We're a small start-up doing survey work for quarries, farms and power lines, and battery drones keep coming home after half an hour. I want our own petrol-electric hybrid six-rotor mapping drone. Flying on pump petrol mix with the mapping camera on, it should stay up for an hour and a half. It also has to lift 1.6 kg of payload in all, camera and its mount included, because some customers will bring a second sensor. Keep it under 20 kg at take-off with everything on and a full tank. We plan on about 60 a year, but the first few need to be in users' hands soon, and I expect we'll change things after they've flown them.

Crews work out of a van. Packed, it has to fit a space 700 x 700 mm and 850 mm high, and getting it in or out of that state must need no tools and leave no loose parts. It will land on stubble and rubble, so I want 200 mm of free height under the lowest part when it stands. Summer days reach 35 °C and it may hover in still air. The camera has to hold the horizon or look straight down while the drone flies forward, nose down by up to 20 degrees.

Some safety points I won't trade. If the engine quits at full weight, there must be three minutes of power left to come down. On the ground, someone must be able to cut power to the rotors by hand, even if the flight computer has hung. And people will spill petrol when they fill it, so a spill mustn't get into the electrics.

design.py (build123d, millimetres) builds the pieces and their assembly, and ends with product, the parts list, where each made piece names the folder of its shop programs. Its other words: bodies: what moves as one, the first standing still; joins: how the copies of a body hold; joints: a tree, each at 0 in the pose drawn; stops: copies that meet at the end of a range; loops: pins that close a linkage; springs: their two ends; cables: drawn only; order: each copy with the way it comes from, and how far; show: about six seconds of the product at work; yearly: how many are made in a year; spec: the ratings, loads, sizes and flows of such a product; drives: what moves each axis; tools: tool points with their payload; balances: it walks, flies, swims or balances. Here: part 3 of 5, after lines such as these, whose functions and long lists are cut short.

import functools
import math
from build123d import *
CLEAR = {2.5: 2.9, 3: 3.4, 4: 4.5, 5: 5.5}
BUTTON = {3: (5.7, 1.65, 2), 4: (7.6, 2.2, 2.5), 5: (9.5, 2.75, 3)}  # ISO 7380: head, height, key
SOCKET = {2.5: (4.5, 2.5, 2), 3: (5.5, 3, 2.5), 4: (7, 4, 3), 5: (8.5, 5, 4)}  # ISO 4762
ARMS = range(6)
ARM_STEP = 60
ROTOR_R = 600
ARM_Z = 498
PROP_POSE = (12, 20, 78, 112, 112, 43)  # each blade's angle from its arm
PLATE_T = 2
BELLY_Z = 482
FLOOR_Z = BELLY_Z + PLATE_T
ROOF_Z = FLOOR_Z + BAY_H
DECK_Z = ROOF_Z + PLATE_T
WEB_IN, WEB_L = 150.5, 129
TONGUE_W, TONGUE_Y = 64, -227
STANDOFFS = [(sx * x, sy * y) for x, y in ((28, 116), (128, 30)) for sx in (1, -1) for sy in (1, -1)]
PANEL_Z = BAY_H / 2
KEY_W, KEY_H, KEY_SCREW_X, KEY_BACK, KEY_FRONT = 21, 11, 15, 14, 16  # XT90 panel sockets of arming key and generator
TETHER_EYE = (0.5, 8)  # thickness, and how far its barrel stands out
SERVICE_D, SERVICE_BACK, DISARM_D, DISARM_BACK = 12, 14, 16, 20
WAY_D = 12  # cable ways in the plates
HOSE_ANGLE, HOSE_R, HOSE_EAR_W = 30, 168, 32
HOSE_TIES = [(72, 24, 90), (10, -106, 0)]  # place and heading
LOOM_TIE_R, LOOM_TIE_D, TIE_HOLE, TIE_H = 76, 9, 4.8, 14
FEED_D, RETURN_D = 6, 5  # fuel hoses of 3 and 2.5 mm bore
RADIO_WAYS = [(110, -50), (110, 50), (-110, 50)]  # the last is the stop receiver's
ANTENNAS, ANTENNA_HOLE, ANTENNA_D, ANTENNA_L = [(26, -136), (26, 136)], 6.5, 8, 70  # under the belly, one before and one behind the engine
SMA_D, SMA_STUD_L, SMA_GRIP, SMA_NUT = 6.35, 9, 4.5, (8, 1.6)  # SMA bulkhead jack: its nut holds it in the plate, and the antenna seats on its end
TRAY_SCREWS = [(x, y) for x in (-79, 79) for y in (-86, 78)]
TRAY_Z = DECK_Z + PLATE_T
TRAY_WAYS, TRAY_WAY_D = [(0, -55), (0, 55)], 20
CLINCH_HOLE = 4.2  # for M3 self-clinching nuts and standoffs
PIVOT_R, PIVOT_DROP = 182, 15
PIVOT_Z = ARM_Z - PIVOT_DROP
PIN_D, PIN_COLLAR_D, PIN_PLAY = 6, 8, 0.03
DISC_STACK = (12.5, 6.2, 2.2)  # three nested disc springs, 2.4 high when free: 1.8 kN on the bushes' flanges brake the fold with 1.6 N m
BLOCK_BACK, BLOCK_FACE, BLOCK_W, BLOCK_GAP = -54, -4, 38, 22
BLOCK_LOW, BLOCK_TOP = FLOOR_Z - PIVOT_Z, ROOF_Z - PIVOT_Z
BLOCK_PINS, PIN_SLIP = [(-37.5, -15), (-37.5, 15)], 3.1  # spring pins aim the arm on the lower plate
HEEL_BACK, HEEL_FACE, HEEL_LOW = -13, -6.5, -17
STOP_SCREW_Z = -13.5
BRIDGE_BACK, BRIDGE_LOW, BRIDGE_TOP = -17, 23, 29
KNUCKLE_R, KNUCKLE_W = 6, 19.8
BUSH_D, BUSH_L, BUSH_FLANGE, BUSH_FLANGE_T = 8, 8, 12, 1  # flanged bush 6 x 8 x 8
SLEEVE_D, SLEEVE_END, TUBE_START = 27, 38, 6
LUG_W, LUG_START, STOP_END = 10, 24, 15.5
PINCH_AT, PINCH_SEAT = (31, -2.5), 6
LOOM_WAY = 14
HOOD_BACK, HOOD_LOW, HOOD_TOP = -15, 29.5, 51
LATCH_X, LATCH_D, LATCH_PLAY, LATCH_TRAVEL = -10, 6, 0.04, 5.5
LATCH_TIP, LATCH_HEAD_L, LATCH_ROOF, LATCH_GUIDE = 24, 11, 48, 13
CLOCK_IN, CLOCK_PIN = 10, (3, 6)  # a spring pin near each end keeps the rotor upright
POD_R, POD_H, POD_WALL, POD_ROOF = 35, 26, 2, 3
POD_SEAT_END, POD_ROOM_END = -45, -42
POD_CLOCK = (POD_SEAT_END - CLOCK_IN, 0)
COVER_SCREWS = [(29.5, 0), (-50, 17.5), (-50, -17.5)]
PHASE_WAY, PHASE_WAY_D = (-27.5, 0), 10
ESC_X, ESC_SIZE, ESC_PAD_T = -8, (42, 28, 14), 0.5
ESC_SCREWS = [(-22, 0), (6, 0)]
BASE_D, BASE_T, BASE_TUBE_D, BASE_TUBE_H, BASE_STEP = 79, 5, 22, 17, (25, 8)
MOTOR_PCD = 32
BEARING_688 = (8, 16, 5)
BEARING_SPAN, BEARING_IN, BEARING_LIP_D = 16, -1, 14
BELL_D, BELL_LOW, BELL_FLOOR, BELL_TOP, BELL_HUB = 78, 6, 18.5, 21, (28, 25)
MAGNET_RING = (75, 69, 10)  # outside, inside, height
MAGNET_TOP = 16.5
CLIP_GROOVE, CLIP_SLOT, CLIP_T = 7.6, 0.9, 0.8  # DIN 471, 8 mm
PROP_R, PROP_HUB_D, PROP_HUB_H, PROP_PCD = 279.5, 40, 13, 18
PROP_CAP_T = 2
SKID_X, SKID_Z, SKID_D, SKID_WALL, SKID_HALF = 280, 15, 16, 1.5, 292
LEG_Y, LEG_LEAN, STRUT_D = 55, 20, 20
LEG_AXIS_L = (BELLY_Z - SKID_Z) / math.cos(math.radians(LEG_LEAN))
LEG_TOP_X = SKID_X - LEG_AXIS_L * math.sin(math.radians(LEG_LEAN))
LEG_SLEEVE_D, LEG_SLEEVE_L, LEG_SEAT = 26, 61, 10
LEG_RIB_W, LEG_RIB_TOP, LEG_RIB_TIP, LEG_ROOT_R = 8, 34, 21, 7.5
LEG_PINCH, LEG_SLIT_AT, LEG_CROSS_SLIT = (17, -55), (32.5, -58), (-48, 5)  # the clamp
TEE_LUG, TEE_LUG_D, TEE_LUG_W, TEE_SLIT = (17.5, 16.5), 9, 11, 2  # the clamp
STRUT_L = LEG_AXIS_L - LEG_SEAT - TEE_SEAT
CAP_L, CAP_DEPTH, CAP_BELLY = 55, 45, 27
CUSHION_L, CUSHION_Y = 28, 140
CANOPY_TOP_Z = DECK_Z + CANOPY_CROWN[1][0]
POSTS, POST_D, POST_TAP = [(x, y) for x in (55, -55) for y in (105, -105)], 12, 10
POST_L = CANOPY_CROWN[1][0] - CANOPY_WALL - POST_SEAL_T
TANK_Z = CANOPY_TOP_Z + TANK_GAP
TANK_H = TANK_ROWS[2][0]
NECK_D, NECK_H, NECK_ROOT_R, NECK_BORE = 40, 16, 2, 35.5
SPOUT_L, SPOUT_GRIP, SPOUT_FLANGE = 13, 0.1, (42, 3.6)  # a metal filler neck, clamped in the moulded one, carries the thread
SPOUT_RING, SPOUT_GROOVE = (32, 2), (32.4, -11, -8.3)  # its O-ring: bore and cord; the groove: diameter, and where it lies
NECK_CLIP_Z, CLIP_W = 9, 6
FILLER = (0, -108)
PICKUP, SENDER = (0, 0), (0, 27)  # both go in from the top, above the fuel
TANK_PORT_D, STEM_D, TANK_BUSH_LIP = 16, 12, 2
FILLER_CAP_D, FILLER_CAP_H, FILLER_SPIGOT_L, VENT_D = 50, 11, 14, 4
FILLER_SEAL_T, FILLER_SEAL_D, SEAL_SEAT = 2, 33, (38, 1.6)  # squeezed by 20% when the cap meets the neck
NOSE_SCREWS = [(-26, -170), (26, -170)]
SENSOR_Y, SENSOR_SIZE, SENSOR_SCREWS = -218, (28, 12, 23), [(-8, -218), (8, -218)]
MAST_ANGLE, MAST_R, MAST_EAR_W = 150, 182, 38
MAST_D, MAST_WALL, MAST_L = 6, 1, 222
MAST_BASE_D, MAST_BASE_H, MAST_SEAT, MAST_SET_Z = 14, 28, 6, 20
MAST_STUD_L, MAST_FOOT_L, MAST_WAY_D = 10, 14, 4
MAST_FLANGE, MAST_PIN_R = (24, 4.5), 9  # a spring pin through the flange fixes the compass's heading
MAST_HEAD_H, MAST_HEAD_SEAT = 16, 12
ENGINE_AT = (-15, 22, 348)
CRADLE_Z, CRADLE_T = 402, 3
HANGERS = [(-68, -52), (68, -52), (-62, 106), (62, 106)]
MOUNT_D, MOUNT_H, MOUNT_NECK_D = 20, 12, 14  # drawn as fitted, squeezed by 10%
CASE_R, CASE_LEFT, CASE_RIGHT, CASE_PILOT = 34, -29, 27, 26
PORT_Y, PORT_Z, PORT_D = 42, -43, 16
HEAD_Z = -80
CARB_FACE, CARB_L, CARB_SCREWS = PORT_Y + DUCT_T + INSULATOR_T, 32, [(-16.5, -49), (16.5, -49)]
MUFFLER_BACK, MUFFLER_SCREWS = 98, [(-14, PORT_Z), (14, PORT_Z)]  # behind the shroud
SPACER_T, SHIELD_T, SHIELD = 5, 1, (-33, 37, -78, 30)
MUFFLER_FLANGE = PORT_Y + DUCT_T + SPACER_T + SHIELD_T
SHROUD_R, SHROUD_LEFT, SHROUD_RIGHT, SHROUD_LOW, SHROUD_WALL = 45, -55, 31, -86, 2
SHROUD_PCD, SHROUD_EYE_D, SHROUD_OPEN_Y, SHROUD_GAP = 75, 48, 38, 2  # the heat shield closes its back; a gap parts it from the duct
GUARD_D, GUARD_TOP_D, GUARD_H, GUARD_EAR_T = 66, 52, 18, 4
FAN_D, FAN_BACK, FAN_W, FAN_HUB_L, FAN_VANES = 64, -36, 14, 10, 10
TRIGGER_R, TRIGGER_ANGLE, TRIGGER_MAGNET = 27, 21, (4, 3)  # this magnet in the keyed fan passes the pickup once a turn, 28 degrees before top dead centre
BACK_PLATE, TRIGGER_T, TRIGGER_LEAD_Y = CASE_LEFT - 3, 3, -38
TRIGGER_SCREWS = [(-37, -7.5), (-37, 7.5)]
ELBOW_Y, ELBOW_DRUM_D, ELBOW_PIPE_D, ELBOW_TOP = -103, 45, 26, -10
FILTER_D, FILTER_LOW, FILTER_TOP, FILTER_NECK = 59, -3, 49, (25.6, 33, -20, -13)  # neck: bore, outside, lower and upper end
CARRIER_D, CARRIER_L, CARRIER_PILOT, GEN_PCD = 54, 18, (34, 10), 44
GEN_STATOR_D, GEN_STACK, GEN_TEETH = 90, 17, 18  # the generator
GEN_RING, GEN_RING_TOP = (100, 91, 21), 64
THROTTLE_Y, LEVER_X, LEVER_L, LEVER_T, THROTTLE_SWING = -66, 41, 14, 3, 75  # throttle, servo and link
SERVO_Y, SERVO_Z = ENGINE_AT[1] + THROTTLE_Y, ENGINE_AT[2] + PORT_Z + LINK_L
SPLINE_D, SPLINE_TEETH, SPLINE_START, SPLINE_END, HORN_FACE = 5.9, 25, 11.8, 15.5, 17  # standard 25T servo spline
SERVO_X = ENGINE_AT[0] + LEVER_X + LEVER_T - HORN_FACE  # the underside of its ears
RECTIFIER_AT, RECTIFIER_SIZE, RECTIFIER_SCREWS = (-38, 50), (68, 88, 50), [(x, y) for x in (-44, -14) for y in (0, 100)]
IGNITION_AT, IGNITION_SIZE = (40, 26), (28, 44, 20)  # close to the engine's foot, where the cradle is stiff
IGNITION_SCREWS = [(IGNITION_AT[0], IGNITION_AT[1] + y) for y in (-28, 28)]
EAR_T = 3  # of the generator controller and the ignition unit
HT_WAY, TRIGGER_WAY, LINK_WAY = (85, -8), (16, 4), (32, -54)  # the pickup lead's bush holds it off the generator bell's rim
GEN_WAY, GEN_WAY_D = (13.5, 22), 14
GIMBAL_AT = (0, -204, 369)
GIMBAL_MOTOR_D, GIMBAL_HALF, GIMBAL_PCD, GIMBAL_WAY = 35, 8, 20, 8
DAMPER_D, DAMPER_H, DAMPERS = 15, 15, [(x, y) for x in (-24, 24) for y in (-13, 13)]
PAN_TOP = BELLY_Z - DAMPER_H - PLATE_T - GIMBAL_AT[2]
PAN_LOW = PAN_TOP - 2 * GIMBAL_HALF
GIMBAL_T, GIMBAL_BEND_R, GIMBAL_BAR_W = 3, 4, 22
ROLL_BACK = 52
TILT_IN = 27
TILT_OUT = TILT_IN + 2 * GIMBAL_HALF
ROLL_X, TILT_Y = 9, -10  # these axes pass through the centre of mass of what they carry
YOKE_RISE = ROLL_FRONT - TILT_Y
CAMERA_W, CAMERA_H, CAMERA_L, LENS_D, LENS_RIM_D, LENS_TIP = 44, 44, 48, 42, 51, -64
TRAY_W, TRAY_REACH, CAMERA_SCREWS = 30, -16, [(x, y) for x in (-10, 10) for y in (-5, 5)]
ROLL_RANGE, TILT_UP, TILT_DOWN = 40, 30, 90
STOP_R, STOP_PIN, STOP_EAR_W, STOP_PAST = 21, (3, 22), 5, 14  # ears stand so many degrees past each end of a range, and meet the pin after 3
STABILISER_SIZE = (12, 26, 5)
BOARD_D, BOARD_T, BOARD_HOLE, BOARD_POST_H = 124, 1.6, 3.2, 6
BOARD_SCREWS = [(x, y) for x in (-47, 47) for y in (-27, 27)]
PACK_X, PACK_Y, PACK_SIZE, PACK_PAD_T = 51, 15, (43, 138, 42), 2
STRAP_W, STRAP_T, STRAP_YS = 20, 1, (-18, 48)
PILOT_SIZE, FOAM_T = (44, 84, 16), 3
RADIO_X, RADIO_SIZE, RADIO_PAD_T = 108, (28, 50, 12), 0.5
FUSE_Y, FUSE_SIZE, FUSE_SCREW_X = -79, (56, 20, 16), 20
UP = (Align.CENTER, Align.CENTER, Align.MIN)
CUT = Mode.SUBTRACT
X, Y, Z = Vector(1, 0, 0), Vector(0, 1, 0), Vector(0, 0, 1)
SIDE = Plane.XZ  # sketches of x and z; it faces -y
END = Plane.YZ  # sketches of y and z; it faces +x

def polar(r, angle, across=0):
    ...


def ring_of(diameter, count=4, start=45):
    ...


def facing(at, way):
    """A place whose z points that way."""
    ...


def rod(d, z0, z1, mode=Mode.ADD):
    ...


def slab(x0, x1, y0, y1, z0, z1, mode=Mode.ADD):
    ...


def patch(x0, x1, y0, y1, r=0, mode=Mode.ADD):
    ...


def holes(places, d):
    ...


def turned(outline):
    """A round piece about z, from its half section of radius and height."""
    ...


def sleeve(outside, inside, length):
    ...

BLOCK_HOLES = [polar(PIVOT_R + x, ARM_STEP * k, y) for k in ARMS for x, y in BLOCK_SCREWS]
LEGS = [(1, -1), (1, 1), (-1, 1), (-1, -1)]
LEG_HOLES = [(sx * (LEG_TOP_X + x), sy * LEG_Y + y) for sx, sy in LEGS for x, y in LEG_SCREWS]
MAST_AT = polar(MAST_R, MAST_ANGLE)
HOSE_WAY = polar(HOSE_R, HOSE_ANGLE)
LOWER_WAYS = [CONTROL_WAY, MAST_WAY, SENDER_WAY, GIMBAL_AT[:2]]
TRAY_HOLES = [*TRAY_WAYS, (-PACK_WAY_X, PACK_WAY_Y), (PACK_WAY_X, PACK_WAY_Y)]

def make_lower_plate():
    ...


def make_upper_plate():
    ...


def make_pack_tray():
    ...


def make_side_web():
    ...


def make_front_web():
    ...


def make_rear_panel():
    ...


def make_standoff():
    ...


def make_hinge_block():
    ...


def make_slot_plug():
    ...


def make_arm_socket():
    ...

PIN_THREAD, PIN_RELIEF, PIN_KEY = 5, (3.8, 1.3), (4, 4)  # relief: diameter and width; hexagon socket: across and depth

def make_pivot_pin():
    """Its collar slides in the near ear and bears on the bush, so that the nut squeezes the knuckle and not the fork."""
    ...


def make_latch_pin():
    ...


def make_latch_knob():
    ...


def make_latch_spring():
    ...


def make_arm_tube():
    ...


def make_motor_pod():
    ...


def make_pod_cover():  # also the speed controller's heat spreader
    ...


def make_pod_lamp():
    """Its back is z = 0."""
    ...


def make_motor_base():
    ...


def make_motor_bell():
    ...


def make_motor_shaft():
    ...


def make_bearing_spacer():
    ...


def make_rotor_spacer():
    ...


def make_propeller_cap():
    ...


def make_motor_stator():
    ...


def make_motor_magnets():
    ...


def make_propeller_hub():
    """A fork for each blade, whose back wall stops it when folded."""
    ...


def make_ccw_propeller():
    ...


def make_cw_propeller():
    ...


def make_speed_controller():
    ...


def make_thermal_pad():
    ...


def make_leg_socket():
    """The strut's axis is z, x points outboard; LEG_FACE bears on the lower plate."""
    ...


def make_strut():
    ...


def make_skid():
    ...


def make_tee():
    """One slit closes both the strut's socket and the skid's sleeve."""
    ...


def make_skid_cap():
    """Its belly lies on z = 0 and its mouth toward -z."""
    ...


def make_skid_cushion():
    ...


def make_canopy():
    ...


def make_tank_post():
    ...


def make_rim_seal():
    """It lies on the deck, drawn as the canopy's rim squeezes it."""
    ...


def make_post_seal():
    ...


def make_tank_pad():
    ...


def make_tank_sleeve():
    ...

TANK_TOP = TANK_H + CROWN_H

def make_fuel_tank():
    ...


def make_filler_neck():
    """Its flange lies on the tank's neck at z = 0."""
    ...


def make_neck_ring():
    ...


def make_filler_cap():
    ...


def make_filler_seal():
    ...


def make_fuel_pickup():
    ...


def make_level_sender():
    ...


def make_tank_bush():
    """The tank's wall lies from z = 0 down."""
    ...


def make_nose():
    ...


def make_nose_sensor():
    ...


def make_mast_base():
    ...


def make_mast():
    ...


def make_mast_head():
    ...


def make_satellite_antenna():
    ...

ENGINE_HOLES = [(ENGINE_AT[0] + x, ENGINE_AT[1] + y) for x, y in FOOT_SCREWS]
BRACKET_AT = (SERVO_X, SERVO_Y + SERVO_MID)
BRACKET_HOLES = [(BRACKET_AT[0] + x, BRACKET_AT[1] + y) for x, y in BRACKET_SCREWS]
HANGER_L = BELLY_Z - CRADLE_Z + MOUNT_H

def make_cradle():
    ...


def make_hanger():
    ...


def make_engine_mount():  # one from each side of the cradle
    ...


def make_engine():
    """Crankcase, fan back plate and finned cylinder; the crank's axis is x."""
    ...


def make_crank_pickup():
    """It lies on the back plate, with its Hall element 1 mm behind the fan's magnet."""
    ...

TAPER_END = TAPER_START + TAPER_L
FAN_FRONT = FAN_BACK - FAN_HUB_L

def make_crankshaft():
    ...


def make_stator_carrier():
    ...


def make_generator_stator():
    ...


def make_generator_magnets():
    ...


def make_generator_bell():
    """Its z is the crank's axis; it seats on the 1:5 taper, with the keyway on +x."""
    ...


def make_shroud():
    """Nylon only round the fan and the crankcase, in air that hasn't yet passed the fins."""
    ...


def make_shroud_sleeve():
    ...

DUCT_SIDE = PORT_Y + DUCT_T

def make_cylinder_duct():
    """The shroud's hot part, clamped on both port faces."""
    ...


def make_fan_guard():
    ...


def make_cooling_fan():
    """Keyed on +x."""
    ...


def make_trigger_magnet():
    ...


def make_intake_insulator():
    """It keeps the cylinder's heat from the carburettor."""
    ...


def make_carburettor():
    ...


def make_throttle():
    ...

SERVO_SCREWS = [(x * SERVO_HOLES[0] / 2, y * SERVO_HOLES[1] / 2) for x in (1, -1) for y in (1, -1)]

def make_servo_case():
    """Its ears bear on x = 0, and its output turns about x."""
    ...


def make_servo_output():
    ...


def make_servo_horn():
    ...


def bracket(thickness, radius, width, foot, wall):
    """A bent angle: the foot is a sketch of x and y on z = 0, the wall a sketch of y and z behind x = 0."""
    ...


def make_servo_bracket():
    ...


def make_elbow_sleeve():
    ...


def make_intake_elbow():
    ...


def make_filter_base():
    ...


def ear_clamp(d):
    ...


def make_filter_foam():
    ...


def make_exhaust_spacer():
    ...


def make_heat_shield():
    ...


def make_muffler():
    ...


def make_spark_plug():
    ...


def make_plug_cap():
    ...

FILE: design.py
def make_generator_controller():
    width, length, height = RECTIFIER_SIZE
    with BuildPart() as box:
        slab(-width / 2, width / 2, -length / 2, length / 2, EAR_T, height)
        with Locations(*[(x, 0) for x in range(-28, 29, 8)]):
            slab(-2.5, 2.5, -length / 2, length / 2, height - 12, height, CUT)
        with Locations(*[(x - RECTIFIER_AT[0], y - RECTIFIER_AT[1]) for x, y in RECTIFIER_SCREWS]):
            slab(-5, 5, -9, 9, 0, EAR_T)
            rod(CLEAR[3], 0, EAR_T, CUT)
    return box.part


def make_ignition_unit():
    with BuildPart() as box:
        Box(*IGNITION_SIZE, align=UP)
        fillet(box.edges().filter_by(Axis.Z), 3)
        with BuildSketch():
            SlotCenterToCenter(IGNITION_SCREWS[1][1] - IGNITION_SCREWS[0][1], 11, rotation=90)
            holes([(0, y - IGNITION_AT[1]) for _, y in IGNITION_SCREWS], CLEAR[3])
        extrude(amount=EAR_T)
    return box.part


# ---------------------------------------------------------------- Gimbal and camera


def motor_seat():
    Circle(GIMBAL_MOTOR_D / 2)
    holes(ring_of(GIMBAL_PCD), CLEAR[2.5])
    holes([(0, 0)], GIMBAL_WAY)


def make_damper_plate():
    with BuildPart() as plate:
        with BuildSketch():
            RectangleRounded(TONGUE_W, 42, 8)
            holes(DAMPERS, CLEAR[4])
            holes(ring_of(GIMBAL_PCD), CLEAR[2.5])
            holes([(0, 0)], GIMBAL_WAY)
        extrude(amount=PLATE_T)
    return plate.part


def stop_ears(*angles):
    for angle in angles:
        with PolarLocations(STOP_R - 4, 1, angle):
            SlotCenterToCenter(10, STOP_EAR_W)


def gimbal_flats(reach, rise, aside, pin_side, ears=()):
    """An angle with a motor's seat on each leg, reach and rise from its outer corner. The upper seat lies aside, and has a lobe for a stop pin; the lower may have ears."""
    corner, half = GIMBAL_T + GIMBAL_BEND_R, GIMBAL_BAR_W / 2
    with BuildSketch() as foot:
        patch(-reach, -corner, -half, half)
        with Locations((-reach, 0)):
            stop_ears(*ears)
            motor_seat()
    with BuildSketch() as wall:
        Polygon((-half, corner), (half, corner), (half, 2 * corner), (aside + half, rise), (aside - half, rise), (-half, 2 * corner), align=None)
        with Locations((aside + pin_side * (STOP_R - 2), rise)):
            SlotCenterToCenter(4, 9)
        with Locations((aside, rise)):
            motor_seat()
            holes([(pin_side * STOP_R, 0)], STOP_PIN[0])
    return GIMBAL_T, GIMBAL_BEND_R, GIMBAL_BAR_W, foot.sketch, wall.sketch


def pan_arm_flats():
    return gimbal_flats(ROLL_BACK + GIMBAL_T, PAN_LOW, ROLL_X, -1)


def yoke_flats():
    return gimbal_flats(TILT_OUT + GIMBAL_T - ROLL_X, YOKE_RISE, 0, 1, (180 - ROLL_RANGE - STOP_PAST, 180 + ROLL_RANGE + STOP_PAST))


def tray_flats():
    t, half, rise = PLATE_T, TRAY_W / 2, CAMERA_H / 2 + PLATE_T
    with BuildSketch() as foot:
        patch(TRAY_REACH - TILT_IN, -2 * t, -half, half)
        fillet(foot.vertices().group_by(Axis.X)[0], 4)
        holes([(x - TILT_IN, y) for x, y in CAMERA_SCREWS], CLEAR[3])
    with BuildSketch() as wall:
        patch(-half, half, 2 * t, rise)
        with Locations((0, rise)):
            Circle(half)
            stop_ears(90 - TILT_DOWN - STOP_PAST, 90 + TILT_UP + STOP_PAST)
            holes(ring_of(GIMBAL_PCD), CLEAR[2.5])
            holes([(0, 0)], GIMBAL_WAY)
    return t, t, TRAY_W, foot.sketch, wall.sketch


def make_pan_arm():
    return bracket(*pan_arm_flats())


def make_yoke():
    return bracket(*yoke_flats())


def make_camera_tray():
    return bracket(*tray_flats())


def make_gimbal_stator():
    """Its mounting face is z = 0; the rotor's is two halves above."""
    with BuildPart() as stator:
        rod(GIMBAL_MOTOR_D, 0, GIMBAL_HALF - 0.3)
        chamfer(stator.edges().sort_by(Axis.Z)[0], 1)
        rod(12.06, 2, GIMBAL_HALF, CUT)
        with Locations(*ring_of(GIMBAL_PCD)):
            rod(2.5, 0, 5, CUT)
    return stator.part


def make_gimbal_rotor():
    with BuildPart() as rotor:
        rod(GIMBAL_MOTOR_D, GIMBAL_HALF, 2 * GIMBAL_HALF)
        chamfer(rotor.edges().sort_by(Axis.Z)[-1], 1)
        rod(12, 2.05, GIMBAL_HALF)
        with Locations(*ring_of(GIMBAL_PCD)):
            rod(2.5, 2 * GIMBAL_HALF - 5, 2 * GIMBAL_HALF, CUT)
    return rotor.part


def make_damper():
    with BuildPart() as damper:
        add(turned([(0, 0), (DAMPER_D / 2, 0), (DAMPER_D / 2, 2), (DAMPER_D / 2 - 2, DAMPER_H / 2), (DAMPER_D / 2, DAMPER_H - 2), (DAMPER_D / 2, DAMPER_H), (0, DAMPER_H)]))
        rod(4, 0, 5, CUT)
        rod(4, DAMPER_H - 5, DAMPER_H, CUT)
    return damper.part


def make_camera():
    with BuildPart() as camera:
        with BuildSketch(END):
            RectangleRounded(CAMERA_L, CAMERA_H, 8)
        extrude(amount=CAMERA_W / 2, both=True)
        with BuildSketch(END.offset(-CAMERA_W / 2)):  # card door
            RectangleRounded(CAMERA_L - 14, CAMERA_H - 18, 4)
        extrude(amount=1.5, mode=CUT)
        with Locations(facing((0, 0, 0), -Y)):
            rod(LENS_D, CAMERA_L / 2 - 8, -LENS_TIP - 12)
            rod(LENS_RIM_D, -LENS_TIP - 14, -LENS_TIP)
            rod(LENS_RIM_D - 8, -LENS_TIP - 9, -LENS_TIP, CUT)
            rod(LENS_D - 6, CAMERA_L / 2 - 6, -LENS_TIP, CUT)
        with Locations(*[(x, TILT_Y + y, -CAMERA_H / 2) for x, y in CAMERA_SCREWS]):
            rod(3, 0, 5, CUT)
    return camera.part


def make_lens():
    with BuildPart() as lens:
        with BuildSketch(SIDE):
            with BuildLine():
                Polyline((0, 6), (0, 0), (LENS_RIM_D / 2 - 4, 0), (LENS_RIM_D / 2 - 4, 2))
                TangentArc((0, 6), (LENS_RIM_D / 2 - 4, 2), tangent=(1, 0))
            make_face()
        revolve(axis=Axis.Z)
    return lens.part


# ---------------------------------------------------------------- Electrics


def make_power_board():
    with BuildPart() as board:
        with BuildSketch():
            Circle(BOARD_D / 2)
            holes(BOARD_SCREWS, BOARD_HOLE)
        extrude(amount=BOARD_T)
    return board.part


def case(size, radius):
    with BuildPart() as box:
        with BuildSketch():
            RectangleRounded(*size[:2], radius)
        extrude(amount=size[2])
    return box.part


def make_buffer_pack():
    with BuildPart() as pack:
        Box(*PACK_SIZE, align=UP)
        fillet(pack.edges().filter_by(Axis.Y).group_by(Axis.Z)[-1], 3)
    return pack.part


def make_pack_pad():
    return case((*PACK_SIZE[:2], PACK_PAD_T), 1)


def make_pack_strap():
    half, top = PACK_SIZE[0] / 2, PACK_PAD_T + PACK_SIZE[2]
    with BuildPart() as strap:
        with BuildSketch(SIDE) as loop:
            patch(-half, half, -PLATE_T, top)
            fillet(loop.vertices().group_by(Axis.Y)[-1], 3)
            inside = loop.sketch_local
            offset(amount=STRAP_T)
            add(inside, mode=CUT)
        extrude(amount=STRAP_W / 2, both=True)
    return strap.part


def make_autopilot():
    width, length, height = PILOT_SIZE
    with BuildPart() as pilot:
        add(case((width, length - 6, height), 4))
        with Locations(*[(x, 0, height - 5) for x in (-14, 0, 14)]):  # keyed plugs in their sockets, at both ends
            Box(12.5, length, 5)
    return pilot.part


def make_autopilot_pad():
    return case((*PILOT_SIZE[:2], FOAM_T), 4)


def make_radio():
    return case(RADIO_SIZE, 2)


def make_fuse_holder():
    body = case(FUSE_SIZE, 3)
    with BuildPart() as holder:
        add(body)
        with Locations((-FUSE_SCREW_X, 0), (FUSE_SCREW_X, 0)):
            rod(3, 0, 5, CUT)
    return holder.part


def make_radio_pad():
    return case((*RADIO_SIZE[:2], RADIO_PAD_T), 2)


def make_antenna():
    """The bulkhead jack for a sleeve dipole, whose shoulder bears on the plate's inner face at z = 0."""
    return turned([(0, 7), (4.5, 7), (4.5, 0), (SMA_D / 2, 0), (SMA_D / 2, -SMA_STUD_L), (0, -SMA_STUD_L)])


def make_antenna_whip():
    with BuildPart() as whip:
        rod(ANTENNA_D, -ANTENNA_L, 0)
        fillet(whip.edges().sort_by(Axis.Z)[0], 3)
        rod(ANTENNA_D + 2, -9, 0)
        rod(SMA_D, -SMA_GRIP, 0, CUT)
    return whip.part


def make_service_socket():
    """Its flange bears on the panel's outer face at z = 0; its cap is on."""
    r = SERVICE_D / 2
    return turned([(0, -PLATE_T - SERVICE_BACK), (r, -PLATE_T - SERVICE_BACK), (r, 0), (r + 2, 0), (r + 2, 2), (r + 1, 2), (r + 1, 10), (0, 10)])


def xt90_socket():
    """It bears on the panel's inner face at z = 0, and its key or plug stands out toward +z."""
    with BuildPart() as socket:
        with BuildSketch():
            SlotCenterToCenter(2 * KEY_SCREW_X, 9)
            holes([(-KEY_SCREW_X, 0), (KEY_SCREW_X, 0)], 3)
        extrude(amount=-5)
        slab(-KEY_W / 2, KEY_W / 2, -KEY_H / 2, KEY_H / 2, -KEY_BACK, KEY_FRONT)
    return socket.part


def make_tether_eye():
    """It lies on z = 0 under a screw of the arming socket; its barrel holds the key's cord."""
    thick, high = TETHER_EYE
    with BuildPart() as eye:
        rod(7, 0, thick)
        slab(-1.5, 1.5, -6.5, -2.5, 0, thick)
        slab(-1.5, 1.5, -6.5, -4, 0, high)
        rod(3.2, 0, thick, CUT)
    return eye.part


def make_cut_switch():
    with BuildPart() as switch:
        slab(-6.5, 6.5, -4, 4, -13, -PLATE_T)
        slab(-5, 5, -0.4, 0.4, -18, -13)
        rod(6, -PLATE_T, 5)
        rod(3, 5, 14.5)
    return switch.part


def make_disarm_button():
    """Its bezel bears on the panel's outer face at z = 0."""
    r, back = DISARM_D / 2, -PLATE_T - DISARM_BACK
    return turned([(0, back), (r - 1, back), (r - 1, -10), (r, -10), (r, 0), (r + 1.5, 0), (r + 1.5, 3), (5, 3), (5, 8), (12, 8), (12, 12), (8, 15), (0, 16)])


def cable_tie(bore):
    """Its arrowhead foot snaps through the plate under z = 0; the bundle runs along x."""
    r = TIE_HOLE / 2
    with BuildPart() as tie:
        add(turned([(0, -5), (1.5, -5), (r + 0.4, -PLATE_T - 0.6), (r + 0.4, -PLATE_T), (r - 0.1, -PLATE_T), (r - 0.1, 0), (5, 0), (5, 1), (2, 2), (2, TIE_H), (0, TIE_H)]))
        with Locations(facing((0, 0, TIE_H), X)):
            rod(bore + 2.4, -2.3, 2.3)
            rod(bore, -3, 3, CUT)
    return tie.part


# ---------------------------------------------------------------- Standard parts


def screw(heads, d, length):
    across, high, key = heads[d]
    top = [(across / 2, 0.2 * high), (0.42 * across, 0.62 * high), (0.26 * across, high)] if heads is BUTTON else [(across / 2, 0.9 * high), (across / 2 - 0.1 * high, high)]
    with BuildPart() as piece:
        add(turned([(0, -length), (0.38 * d, -length), (d / 2, 0.12 * d - length), (d / 2, 0), (across / 2, 0), *top, (0, high)]))
        with BuildSketch(Plane.XY.offset(high)):
            RegularPolygon(key / 2, 6, major_radius=False)
        extrude(amount=-0.55 * high, mode=CUT)
    return piece.part


def nut(d, flats, high, collar=0):
    with BuildPart() as piece:
        with BuildSketch():
            RegularPolygon(flats / 2, 6, major_radius=False)
        extrude(amount=high)
        if collar:
            with Locations((0, 0, high)):
                Cone(0.47 * flats, 0.4 * flats, collar, align=UP)
        rod(d, 0, high + collar, CUT)
    return piece.part


def grommet(hole, bore):
    """The plate lies from z = 0 down."""
    lip = 1.5
    b, h, f, low = bore / 2, hole / 2, hole / 2 + lip, -PLATE_T
    return turned([(b, low - lip), (f - 0.8, low - lip), (f, low - lip + 0.8), (f, low), (h, low), (h, 0), (f, 0), (f, lip - 0.8), (f - 0.8, lip), (b, lip)])


def top_hat(neck_d, bore, neck_l, flange, lip):
    """A rubber bush: its flange stands on z = 0, and its neck points to -z."""
    b, n, f = bore / 2, neck_d / 2, flange / 2
    return turned([(b, -neck_l), (n - 0.4, -neck_l), (n, 0.4 - neck_l), (n, 0), (f, 0), (f, lip - 0.8), (f - 0.8, lip), (b, lip)])


def make_pivot_bush():
    r = BUSH_D / 2 + 0.02  # wrapped bushes come oversize
    top, low = BUSH_FLANGE_T, BUSH_FLANGE_T - BUSH_L
    return turned([(PIN_D / 2, top), (PIN_D / 2, low), (r - 0.2, low), (r, low + 0.6), (r, 0), (BUSH_FLANGE / 2, 0), (BUSH_FLANGE / 2, top)])


def make_pivot_spring():
    outside, inside, high = DISC_STACK
    return turned([(inside / 2, 0.1), (outside / 2 - 0.5, 0), (outside / 2, 0), (outside / 2, high - 0.1), (inside / 2 + 0.5, high), (inside / 2, high)])


def make_block_bush():
    """The loom slides in it; both mouths are flared."""
    r, length, neck = LOOM_WAY / 2 + 0.03, 10.5, 0.6  # its flange seats on the pocket's round corners
    return turned([(5, 2 - length), (6, -length), (r - 0.3, -length), (r, 0.6 - length), (r, neck), (7.9, neck), (7.9, neck + 1.5), (6, neck + 1.5), (5, 0)])


def loom_bush(length):
    return top_hat(LOOM_WAY + 0.5, 10, length, 15.8, 1.5)


def mast_bush(length):
    return top_hat(MAST_WAY_D + 0.4, 2.6, length, 6, 0.8)


def spring_pin(d, length):
    with BuildPart() as pin:
        add(turned([(0.3 * d, 0), (0.4 * d, 0), (d / 2, -0.6), (d / 2, 0.6 - length), (0.4 * d, -length), (0.3 * d, -length)]))
        slab(-0.18, 0.18, -d, 0, -length, 0, CUT)
    return pin.part


def make_clinch_nut():
    with BuildPart() as piece:
        rod(6.3, 0, 1.5)
        rod(CLINCH_HOLE, -0.9, 0)
        rod(3, -0.9, 1.5, CUT)
    return piece.part


def make_shaft_clip():
    with BuildPart() as clip:
        with BuildSketch():
            with Locations((0, 0.3)):
                Circle(CLIP_GROOVE / 2 + 1.2)
            patch(-3.3, 3.3, -6.1, -2)
            Circle(CLIP_GROOVE / 2, mode=CUT)
            patch(-0.9, 0.9, -8, 0, mode=CUT)
            holes([(-2.1, -5), (2.1, -5)], 1.2)
        extrude(amount=CLIP_T)
    return clip.part


def make_inner_ring():
    return sleeve(10.6, BEARING_688[0], BEARING_688[2])


def make_outer_ring():
    r, w = BEARING_688[1] / 2, BEARING_688[2]
    return turned([(5.35, 0.3), (7.05, 0.3), (7.05, 0), (r - 0.2, 0), (r, 0.2), (r, w - 0.2), (r - 0.2, w), (7.05, w), (7.05, w - 0.3), (5.35, w - 0.3)])


def make_link_screw():
    with BuildPart() as piece:
        add(turned([(0, -4), (1.5, -4), (1.5, 0), (2, 0), (2, 6), (3.5, 6), (3.5, 9), (0, 9)]))
        with BuildSketch(Plane.XY.offset(9)):
            RegularPolygon(1, 6, major_radius=False)
        extrude(amount=-1.5, mode=CUT)
    return piece.part


def make_nose_screw():
    with BuildPart() as piece:
        add(turned([(0, -9.5), (0.3, -9.5), (1.45, -7.2), (1.45, 0), (2.75, 0), (2.75, 1.4), (1.8, 2.4), (0, 2.4)]))
        with PolarLocations(0, 2, 0, 180):
            slab(-1.4, 1.4, -0.3, 0.3, 1.2, 2.4, CUT)
    return piece.part


# ---------------------------------------------------------------- Places


def fold_at(k):
    return Rot(0, 0, ARM_STEP * k) * Pos(PIVOT_R, 0, PIVOT_Z)


def pod_at(k):
    return Rot(0, 0, ARM_STEP * k) * Pos(ROTOR_R, 0, ARM_Z)


def motor_at(k):
    return pod_at(k) * Pos(0, 0, POD_H / 2)


def rotor_at(k):
    return motor_at(k) * Rot(0, 0, PROP_POSE[k])


def blade_at(k, i):
    return rotor_at(k) * Pos(0, 0, BELL_HUB[1]) * Rot(0, 0, 180 * i)


def fitting_at(port):
    return Pos(*port, FITTING_Z) * Rot(0, 0, HOSE_ANGLE)


def leg_at(sx, sy):
    return Pos(sx * LEG_TOP_X, sy * LEG_Y, BELLY_Z) * Rot(0, 0, 90 - 90 * sx) * Rot(0, -LEG_LEAN, 0)


def web_at(angle):
    return Plane(origin=(*polar(WEB_IN, angle), FLOOR_Z), x_dir=(*polar(1, angle + 90), 0), z_dir=(*polar(1, angle), 0)).location


def down(at):
    return facing(at, -Z)


ENGINE = Pos(ENGINE_AT)
CRANK = ENGINE * Plane(origin=(0, 0, 0), x_dir=Z, z_dir=X).location  # its z is the crank's axis
GIMBAL = Pos(GIMBAL_AT)
PAN_MOTOR = GIMBAL * down((0, 0, PAN_TOP))
ROLL_MOTOR = GIMBAL * facing((ROLL_X, ROLL_BACK, 0), -Y)
TILT_MOTOR = GIMBAL * facing((TILT_OUT, TILT_Y, 0), -X)
MAST = Pos(*MAST_AT, FLOOR_Z) * Rot(0, 0, MAST_ANGLE)
MAST_TIP = FLOOR_Z + MAST_SEAT + MAST_L - MAST_HEAD_SEAT + MAST_HEAD_H + MAST_STUD_L
PANEL = web_at(90)
FILLER_Z = TANK_Z + TANK_H + NECK_H  # the top of the moulded neck
CAP_Z = FILLER_Z + SPOUT_FLANGE[1]
FITTING_Z = TANK_Z + TANK_TOP + TANK_BUSH_LIP
FAN = CRANK * Pos(0, 0, FAN_BACK) * Rot(180, 0, 0)
STABILISER_Z = -CAMERA_H / 2 - PLATE_T - STABILISER_SIZE[2]
CRADLE_TOP = CRADLE_Z + CRADLE_T
LINK_AT = Vector(ENGINE_AT) + (LEVER_X + LEVER_T, THROTTLE_Y - LEVER_L, PORT_Z)
SIDE_ARMS = (0, 3)

if __name__ == "__main__":
    m3x5, m3x6, m3x8, m3x10, m3x16, m3x20 = (screw(BUTTON, 3, length) for length in (5, 6, 8, 10, 16, 20))
    m4x6, m4x8, m4x10, m4x12 = (screw(BUTTON, 4, length) for length in (6, 8, 10, 12))
    cap3x8, cap3x10 = (screw(SOCKET, 3, length) for length in (8, 10))
    cap4x45, cap4x65, cap4x70 = (screw(SOCKET, 4, length) for length in (45, 65, 70))
    m5x10, cap25x6, cap5x65 = screw(BUTTON, 5, 10), screw(SOCKET, 2.5, 6), screw(SOCKET, 5, 65)
    lock_nut, m8_lock_nut, clinch_nut, antenna_nut = nut(3, 5.5, 2.4, 1.6), nut(8, 13, 6.8, 2.4), make_clinch_nut(), nut(SMA_D, *SMA_NUT)
    link_screw, nose_screw, clocking_pin, stop_pin = make_link_screw(), make_nose_screw(), spring_pin(*CLOCK_PIN), spring_pin(*STOP_PIN)
    m3_washer, m4_washer, m8_washer = sleeve(7, 3.2, 0.5), sleeve(9, 4.3, 0.8), sleeve(16, 8.4, 1.6)
    mount_washer, tank_washer = sleeve(20, 5.3, 1.2), sleeve(16, 4.3, 1.2)
    plate_grommet, tray_grommet = grommet(WAY_D, 8), grommet(TRAY_WAY_D, 16)
    cradle_bush, phase_bush = top_hat(WAY_D + 0.5, 8, 5, 15, 1.5), top_hat(PHASE_WAY_D + 0.5, 7.5, 5, 12.4, 1.5)
    short_bush, long_bush, block_bush, tank_bush = loom_bush(5), loom_bush(11), make_block_bush(), make_tank_bush()
    loom_tie, hose_tie, antenna, whip, xt90 = cable_tie(LOOM_TIE_D), cable_tie(FEED_D + RETURN_D + 0.4), make_antenna(), make_antenna_whip(), xt90_socket()

    side_web, standoff, tank_post, hanger, mount = make_side_web(), make_standoff(), make_tank_post(), make_hanger(), make_engine_mount()
    block, socket, tube, pod, cover = make_hinge_block(), make_arm_socket(), make_arm_tube(), make_motor_pod(), make_pod_cover()
    pin, bush, pivot_spring, pivot_nut = make_pivot_pin(), make_pivot_bush(), make_pivot_spring(), nut(PIN_THREAD, 8, 4.7, 1.5)
    latch, knob, spring = make_latch_pin(), make_latch_knob(), make_latch_spring()
    base, stator, bell, magnets = make_motor_base(), make_motor_stator(), make_motor_bell(), make_motor_magnets()
    shaft, shaft_clip, inner, outer = make_motor_shaft(), make_shaft_clip(), make_inner_ring(), make_outer_ring()
    bearing_spacer, rotor_spacer, prop_cap = make_bearing_spacer(), make_rotor_spacer(), make_propeller_cap()
    ccw, cw, prop_hub = make_ccw_propeller(), make_cw_propeller(), make_propeller_hub()
    esc, thermal_pad, lamp = make_speed_controller(), make_thermal_pad(), make_pod_lamp()

    leg_socket, strut, tee = make_leg_socket(), make_strut(), make_tee()
    skid, skid_cap, cushion = make_skid(), make_skid_cap(), make_skid_cushion()
    gimbal_stator, gimbal_rotor, damper = make_gimbal_stator(), make_gimbal_rotor(), make_damper()
    pack, pack_pad, strap, board_post = make_buffer_pack(), make_pack_pad(), make_pack_strap(), sleeve(CLINCH_HOLE, 3, PLATE_T + BOARD_POST_H)
    tank_pad, tank_sleeve, elbow_sleeve, shroud_sleeve = make_tank_pad(), make_tank_sleeve(), make_elbow_sleeve(), make_shroud_sleeve()
    post_seal, slot_plug, radio_pad = make_post_seal(), make_slot_plug(), make_radio_pad()

    bearing_zs, tee_at = (BEARING_IN, BEARING_SPAN - BEARING_688[2]), Pos(0, 0, -LEG_AXIS_L)
    seat = lambda place, z, way: [place * facing((x, y, z), way) for x, y in ring_of(GIMBAL_PCD)]
    assembly = Compound(children=[
        Pos(0, 0, BELLY_Z) * make_lower_plate(),  # Lower plate-1
        Pos(0, 0, ROOF_Z) * make_upper_plate(),  # Upper plate-1
        *[web_at(angle) * side_web for angle in (30, 150, 210, 330)],  # Side web
        web_at(270) * make_front_web(),  # Front web-1
        web_at(270) * Pos(0, PANEL_Z, PLATE_T) * tray_grommet,  # Web grommet-1
        PANEL * make_rear_panel(),  # Rear panel-1
        *[Pos(x, y, FLOOR_Z) * standoff for x, y in STANDOFFS],  # Standoff
        *[down((x, y, BELLY_Z)) * m3x8 for x, y in STANDOFFS],  # Lower standoff screw
        *[Pos(x, y, DECK_Z) * m3x8 for x, y in STANDOFFS],  # Upper standoff screw
        *[down((x, y, BELLY_Z)) * m4x8 for x, y in BLOCK_HOLES],  # Lower block screw
        *[Pos(x, y, DECK_Z) * m4x8 for x, y in BLOCK_HOLES],  # Upper block screw
        *[Pos(x, y, FLOOR_Z) * plate_grommet for x, y in LOWER_WAYS],  # Lower grommet
        Pos(*HOSE_WAY, FLOOR_Z) * tray_grommet,  # Hose grommet-1
        *[Rot(0, 0, ARM_STEP * k) * Pos(LOOM_TIE_R, 0, FLOOR_Z) * loom_tie for k in ARMS],  # Loom tie
        *[Pos(x, y, BELLY_Z) * Rot(0, 0, heading) * Rot(180, 0, 0) * hose_tie for x, y, heading in HOSE_TIES],  # Hose tie
        *[Pos(x, y, DECK_Z) * plate_grommet for x, y in RADIO_WAYS],  # Upper grommet
        Pos(0, 0, DECK_Z) * make_pack_tray(),  # Pack tray-1
        *[Pos(x, y, TRAY_Z) * tray_grommet for x, y in TRAY_HOLES],  # Tray grommet
        *[down((x, y, ROOF_Z)) * clinch_nut for x, y in TRAY_SCREWS],  # Tray nut
        *[Pos(x, y, TRAY_Z) * m3x6 for x, y in TRAY_SCREWS],  # Tray screw
        *[fold_at(k) * block for k in ARMS],  # Hinge block
        *[fold_at(k) * Pos(x, y, BLOCK_LOW - PLATE_T + CLOCK_PIN[1]) * clocking_pin for k in ARMS for x, y in BLOCK_PINS],  # Block pin
        *[fold_at(k) * facing((BRIDGE_BACK, 0, PIVOT_DROP), -X) * block_bush for k in ARMS],  # Block bush
        *[fold_at(k) * slot_plug for k in ARMS],  # Slot plug
        *[fold_at(k) * facing((HEEL_FACE, 0, STOP_SCREW_Z), X) * m3x6 for k in SIDE_ARMS],  # Stop screw
        *[fold_at(k) * facing((0, -BLOCK_W / 2, 0), Y) * pin for k in ARMS],  # Pivot pin
        *[fold_at(k) * facing((0, BLOCK_W / 2, 0), Y) * pivot_spring for k in ARMS],  # Pivot spring
        *[fold_at(k) * facing((0, BLOCK_W / 2 + DISC_STACK[2], 0), Y) * pivot_nut for k in ARMS],  # Pivot nut
        *[fold_at(k) * socket for k in ARMS],  # Arm socket
        *[fold_at(k) * facing((0, side * KNUCKLE_W / 2, 0), side * Y) * bush for k in ARMS for side in (1, -1)],  # Pivot bush
        *[fold_at(k) * facing((BLOCK_FACE, 0, PIVOT_DROP), -X) * long_bush for k in ARMS],  # Loom bush
        *[fold_at(k) * facing((PINCH_AT[0], -LUG_W / 2, PINCH_AT[1]), -Y) * cap3x10 for k in ARMS],  # Socket pinch screw
        *[fold_at(k) * Pos(LATCH_X, 0, LATCH_TIP) * latch for k in ARMS],  # Latch pin
        *[fold_at(k) * Pos(LATCH_X, 0, LATCH_TIP + LATCH_HEAD_L) * spring for k in ARMS],  # Latch spring
        *[fold_at(k) * Pos(LATCH_X, 0, HOOD_TOP) * knob for k in ARMS],  # Latch knob
        *[fold_at(k) * Plane(origin=(TUBE_START, 0, PIVOT_DROP), x_dir=Z, z_dir=X).location * tube for k in ARMS],  # Arm tube
        *[fold_at(k) * Pos(TUBE_START + CLOCK_IN, 0, PIVOT_DROP + SLEEVE_D / 2) * clocking_pin for k in ARMS],  # Socket clocking pin
        *[pod_at(k) * down((*POD_CLOCK, -POD_H / 2)) * clocking_pin for k in ARMS],  # Pod clocking pin
        *[pod_at(k) * pod for k in ARMS],  # Motor pod
        *[pod_at(k) * facing((POD_SEAT_END, 0, 0), -X) * short_bush for k in ARMS],  # Pod bush
        *[motor_at(k) * Pos(*PHASE_WAY, 0) * phase_bush for k in ARMS],  # Phase bush
        *[pod_at(k) * Pos(0, 0, -POD_H / 2 - PLATE_T) * cover for k in ARMS],  # Pod cover
        *[pod_at(k) * down((x, y, -POD_H / 2 - PLATE_T)) * m3x6 for k in ARMS for x, y in COVER_SCREWS],  # Cover screw
        *[pod_at(k) * Pos(ESC_X, 0, -POD_H / 2) * thermal_pad for k in ARMS],  # Thermal pad
        *[pod_at(k) * Pos(ESC_X, 0, ESC_PAD_T - POD_H / 2) * esc for k in ARMS],  # Speed controller
        *[pod_at(k) * down((x, y, -POD_H / 2 - PLATE_T)) * m3x6 for k in ARMS for x, y in ESC_SCREWS],  # Speed controller screw
        *[pod_at(k) * Pos(0, 0, -POD_H / 2 - PLATE_T) * lamp for k in ARMS],  # Pod lamp
        *[motor_at(k) * base for k in ARMS],  # Motor base
        *[motor_at(k) * down((x, y, -POD_ROOF)) * m4x8 for k in ARMS for x, y in ring_of(MOTOR_PCD)],  # Motor screw
        *[motor_at(k) * Pos(0, 0, BASE_STEP[1]) * stator for k in ARMS],  # Motor stator
        *[motor_at(k) * Pos(0, 0, z) * outer for k in ARMS for z in bearing_zs],  # Bearing outer ring
        *[motor_at(k) * Pos(0, 0, z) * inner for k in ARMS for z in bearing_zs],  # Bearing inner ring
        *[motor_at(k) * Pos(0, 0, BEARING_IN + BEARING_688[2]) * bearing_spacer for k in ARMS],  # Bearing spacer
        *[rotor_at(k) * bell for k in ARMS],  # Motor bell
        *[rotor_at(k) * Pos(0, 0, MAGNET_TOP - MAGNET_RING[2]) * magnets for k in ARMS],  # Motor magnet ring
        *[rotor_at(k) * shaft for k in ARMS],  # Motor shaft
        *[rotor_at(k) * Pos(0, 0, BEARING_SPAN) * rotor_spacer for k in ARMS],  # Rotor spacer
        *[rotor_at(k) * Pos(0, 0, BEARING_IN - CLIP_T - 0.05) * shaft_clip for k in ARMS],  # Shaft circlip
        *[blade_at(k, 0) * prop_hub for k in ARMS[::2]],  # CCW propeller hub
        *[blade_at(k, 0) * prop_hub for k in ARMS[1::2]],  # CW propeller hub
        *[blade_at(k, i) * ccw for k in ARMS[::2] for i in (0, 1)],  # CCW propeller
        *[blade_at(k, i) * cw for k in ARMS[1::2] for i in (0, 1)],  # CW propeller
        *[rotor_at(k) * Pos(0, 0, BELL_HUB[1] + PROP_HUB_H) * prop_cap for k in ARMS],  # Propeller cap
        *[rotor_at(k) * Pos(x, y, BELL_HUB[1] + PROP_HUB_H + PROP_CAP_T) * m3x20 for k in ARMS for x, y in ring_of(PROP_PCD, 2, 90)],  # Propeller screw
        *[leg_at(*leg) * leg_socket for leg in LEGS],  # Leg socket
        *[Pos(x, y, FLOOR_Z) * m4x10 for x, y in LEG_HOLES],  # Leg screw
        *[leg_at(*leg) * facing((LEG_PINCH[0], -LEG_RIB_W / 2, LEG_PINCH[1]), -Y) * cap3x8 for leg in LEGS],  # Leg pinch screw
        *[leg_at(*leg) * Pos(0, 0, -LEG_SEAT - STRUT_L) * strut for leg in LEGS],  # Strut
        *[leg_at(*leg) * tee_at * tee for leg in LEGS],  # Tee
        *[leg_at(*leg) * tee_at * facing((TEE_LUG_W / 2, side * TEE_LUG[0], TEE_LUG[1]), X) * m3x16 for leg in LEGS for side in (1, -1)],  # Tee screw
        *[leg_at(*leg) * tee_at * facing((-TEE_LUG_W / 2, side * TEE_LUG[0], TEE_LUG[1]), -X) * lock_nut for leg in LEGS for side in (1, -1)],  # Tee nut
        *[facing((sx * SKID_X, -SKID_HALF, SKID_Z), Y) * skid for sx in (1, -1)],  # Skid
        *[facing((sx * SKID_X, sy * CUSHION_Y, SKID_Z), Y) * cushion for sx, sy in LEGS],  # Skid cushion
        *[facing((sx * SKID_X, sy * (SKID_HALF - CAP_DEPTH + CAP_BELLY), SKID_Z), sy * Y) * skid_cap for sx, sy in LEGS],  # Skid cap
        Pos(0, 0, DECK_Z) * make_canopy(),  # Canopy-1
        Pos(0, 0, DECK_Z) * make_rim_seal(),  # Rim seal-1
        *[Pos(x, y, DECK_Z + POST_L) * post_seal for x, y in POSTS],  # Post seal
        *[Pos(x, y, DECK_Z) * tank_post for x, y in POSTS],  # Tank post
        *[down((x, y, ROOF_Z)) * m4x10 for x, y in POSTS],  # Tank post screw
        *[Pos(x, y, CANOPY_TOP_Z) * tank_pad for x, y in POSTS],  # Tank pad
        *[Pos(x, y, DECK_Z + POST_L) * tank_sleeve for x, y in POSTS],  # Tank sleeve
        Pos(0, 0, TANK_Z) * make_fuel_tank(),  # Fuel tank-1
        *[Pos(x, y, TANK_Z + TANK_H) * tank_washer for x, y in POSTS],  # Tank washer
        *[Pos(x, y, TANK_Z + TANK_H + 1.2) * cap4x65 for x, y in POSTS],  # Tank screw
        *[Pos(x, y, TANK_Z + TANK_TOP) * tank_bush for x, y in (PICKUP, SENDER)],  # Tank bush
        fitting_at(PICKUP) * make_fuel_pickup(),  # Fuel pickup-1
        fitting_at(SENDER) * make_level_sender(),  # Level sender-1
        Pos(*FILLER, FILLER_Z) * make_filler_neck(),  # Filler neck-1
        Pos(*FILLER, FILLER_Z + sum(SPOUT_GROOVE[1:]) / 2) * make_neck_ring(),  # Neck ring-1
        Pos(*FILLER, TANK_Z + TANK_H + NECK_CLIP_Z) * Rot(0, 0, -90) * ear_clamp(NECK_D + 0.3),  # Neck clip-1
        Pos(*FILLER, CAP_Z - SEAL_SEAT[1]) * make_filler_seal(),  # Filler seal-1
        Pos(*FILLER, CAP_Z) * make_filler_cap(),  # Filler cap-1
        Pos(*FILLER, CAP_Z + FILLER_CAP_H) * top_hat(VENT_D + 0.4, 1.5, 6, 8, 1.5),  # Vent valve-1
        Pos(0, 0, FLOOR_Z) * make_nose(),  # Nose-1
        *[down((x, y, BELLY_Z)) * nose_screw for x, y in NOSE_SCREWS],  # Nose screw
        Pos(0, SENSOR_Y, FLOOR_Z) * make_nose_sensor(),  # Nose sensor-1
        *[down((x, y, BELLY_Z)) * m3x6 for x, y in SENSOR_SCREWS],  # Nose sensor screw
        MAST * make_mast_base(),  # Mast base-1
        MAST * Pos(MAST_PIN_R, 0, MAST_FLANGE[1]) * clocking_pin,  # Mast pin-1
        MAST * down((0, 0, -PLATE_T)) * m8_washer,  # Mast washer-1
        MAST * down((0, 0, -PLATE_T - 1.6)) * m8_lock_nut,  # Mast nut-1
        MAST * facing((MAST_D / 2, 0, MAST_SET_Z), -X) * turned([(0, -4), (1.5, -4), (1.5, -0.36), (1.15, 0), (0, 0)]),  # Mast set screw-1
        MAST * Pos(0, 0, MAST_SEAT) * make_mast(),  # Mast-1
        MAST * Pos(0, 0, MAST_SEAT + MAST_L - MAST_HEAD_SEAT) * make_mast_head(),  # Mast head-1
        MAST * down((0, 0, -MAST_FOOT_L)) * mast_bush(MAST_FOOT_L + MAST_SEAT),  # Mast base bush-1
        Pos(*MAST_AT, MAST_TIP) * mast_bush(MAST_HEAD_H + MAST_STUD_L - MAST_HEAD_SEAT),  # Mast head bush-1
        MAST * Pos(0, 0, MAST_SEAT + MAST_L - MAST_HEAD_SEAT + MAST_HEAD_H) * make_satellite_antenna(),  # Satellite antenna-1
        Pos(0, 0, CRADLE_Z) * make_cradle(),  # Cradle-1
        *[Pos(x, y, CRADLE_TOP) * cradle_bush for x, y in (HT_WAY, TRIGGER_WAY)],  # Cradle bush
        Pos(*GEN_WAY, CRADLE_TOP) * top_hat(GEN_WAY_D + 0.5, 11, CRADLE_T, 17, 1.5),  # Generator lead bush-1
        *[Pos(x, y, BELLY_Z - HANGER_L) * hanger for x, y in HANGERS],  # Hanger
        *[Pos(x, y, FLOOR_Z) * m5x10 for x, y in HANGERS],  # Hanger screw
        *[facing((x, y, z), way) * mount for z, way in ((CRADLE_TOP, Z), (CRADLE_Z, -Z)) for x, y in HANGERS],  # Engine mount
        *[down((x, y, CRADLE_Z - MOUNT_H)) * mount_washer for x, y in HANGERS],  # Mount washer
        *[down((x, y, CRADLE_Z - MOUNT_H - 1.2)) * m5x10 for x, y in HANGERS],  # Mount screw
        ENGINE * make_engine(),  # Engine-1
        ENGINE * make_crankshaft(),  # Crankshaft-1
        *[Pos(x, y, CRADLE_TOP) * m5x10 for x, y in ENGINE_HOLES],  # Engine screw
        CRANK * Pos(0, 0, CASE_RIGHT) * make_stator_carrier(),  # Stator carrier-1
        CRANK * Pos(0, 0, CASE_RIGHT + CARRIER_L) * make_generator_stator(),  # Generator stator-1
        *[CRANK * Pos(x, y, CASE_RIGHT + CARRIER_L + GEN_STACK) * cap4x45 for x, y in ring_of(GEN_PCD)],  # Stator screw
        CRANK * make_generator_bell(),  # Generator bell-1
        CRANK * Pos(0, 0, GEN_RING_TOP - GEN_RING[2]) * make_generator_magnets(),  # Generator magnet ring-1
        CRANK * Pos(0, 0, TAPER_END) * m8_washer,  # Generator washer-1
        CRANK * Pos(0, 0, TAPER_END + 1.6) * m8_lock_nut,  # Generator nut-1
        FAN * make_cooling_fan(),  # Cooling fan-1
        FAN * Pos(polar(TRIGGER_R, TRIGGER_ANGLE)) * make_trigger_magnet(),  # Trigger magnet-1
        CRANK * down((0, 0, FAN_FRONT)) * m8_washer,  # Fan washer-1
        CRANK * down((0, 0, FAN_FRONT - 1.6)) * m8_lock_nut,  # Fan nut-1
        ENGINE * make_crank_pickup(),  # Crank pickup-1
        *[ENGINE * facing((BACK_PLATE - TRIGGER_T, y, z), -X) * m3x8 for y, z in TRIGGER_SCREWS],  # Crank pickup screw
        ENGINE * make_cylinder_duct(),  # Cylinder duct-1
        ENGINE * make_shroud(),  # Shroud-1
        CRANK * Pos(0, 0, SHROUD_LEFT) * Rot(180, 0, 0) * make_fan_guard(),  # Fan guard-1
        *[CRANK * Pos(x, y, SHROUD_LEFT - GUARD_EAR_T) * shroud_sleeve for x, y in ring_of(SHROUD_PCD)],  # Shroud sleeve
        *[CRANK * down((x, y, SHROUD_LEFT - GUARD_EAR_T)) * m4x12 for x, y in ring_of(SHROUD_PCD)],  # Shroud screw
        ENGINE * SIDE.offset(DUCT_SIDE).location * make_intake_insulator(),  # Intake insulator-1
        ENGINE * make_carburettor(),  # Carburettor-1
        ENGINE * Pos(0, THROTTLE_Y, PORT_Z) * make_throttle(),  # Throttle-1
        ENGINE * make_intake_elbow(),  # Intake elbow-1
        *[ENGINE * facing((x, ELBOW_Y, z), Y) * elbow_sleeve for x, z in CARB_SCREWS],  # Elbow sleeve
        *[ENGINE * facing((x, ELBOW_Y, z), -Y) * m4_washer for x, z in CARB_SCREWS],  # Carburettor washer
        *[ENGINE * facing((x, ELBOW_Y - 0.8, z), -Y) * cap4x70 for x, z in CARB_SCREWS],  # Carburettor screw
        ENGINE * Pos(0, ELBOW_Y, 0) * make_filter_base(),  # Air filter base-1
        ENGINE * Pos(0, ELBOW_Y, 0) * make_filter_foam(),  # Air filter foam-1
        ENGINE * Pos(0, ELBOW_Y, FILTER_NECK[2] + 0.5) * ear_clamp(FILTER_NECK[1]),  # Filter clip-1
        ENGINE * SIDE.offset(-DUCT_SIDE - SPACER_T).location * make_exhaust_spacer(),  # Exhaust spacer-1
        ENGINE * SIDE.offset(-MUFFLER_FLANGE).location * make_heat_shield(),  # Heat shield-1
        ENGINE * make_muffler(),  # Muffler-1
        *[ENGINE * facing((x, MUFFLER_BACK, z), Y) * cap5x65 for x, z in MUFFLER_SCREWS],  # Muffler screw
        ENGINE * Pos(0, 0, HEAD_Z) * make_spark_plug(),  # Spark plug-1
        ENGINE * Pos(0, 0, HEAD_Z) * make_plug_cap(),  # Plug cap-1
        Pos(*BRACKET_AT, CRADLE_TOP) * make_servo_bracket(),  # Servo bracket-1
        *[Pos(x, y, CRADLE_TOP + PLATE_T) * m3x5 for x, y in BRACKET_HOLES],  # Servo bracket screw
        Pos(SERVO_X, SERVO_Y, SERVO_Z) * make_servo_case(),  # Servo case-1
        Pos(SERVO_X, SERVO_Y, SERVO_Z) * make_servo_output(),  # Servo output-1
        Pos(SERVO_X, SERVO_Y, SERVO_Z) * make_servo_horn(),  # Servo horn-1
        facing((SERVO_X + HORN_FACE, SERVO_Y, SERVO_Z), X) * m3x6,  # Horn screw-1
        *[facing((SERVO_X + 2.5, BRACKET_AT[1] + y, SERVO_Z + z), X) * m3_washer for y, z in SERVO_SCREWS],  # Servo washer
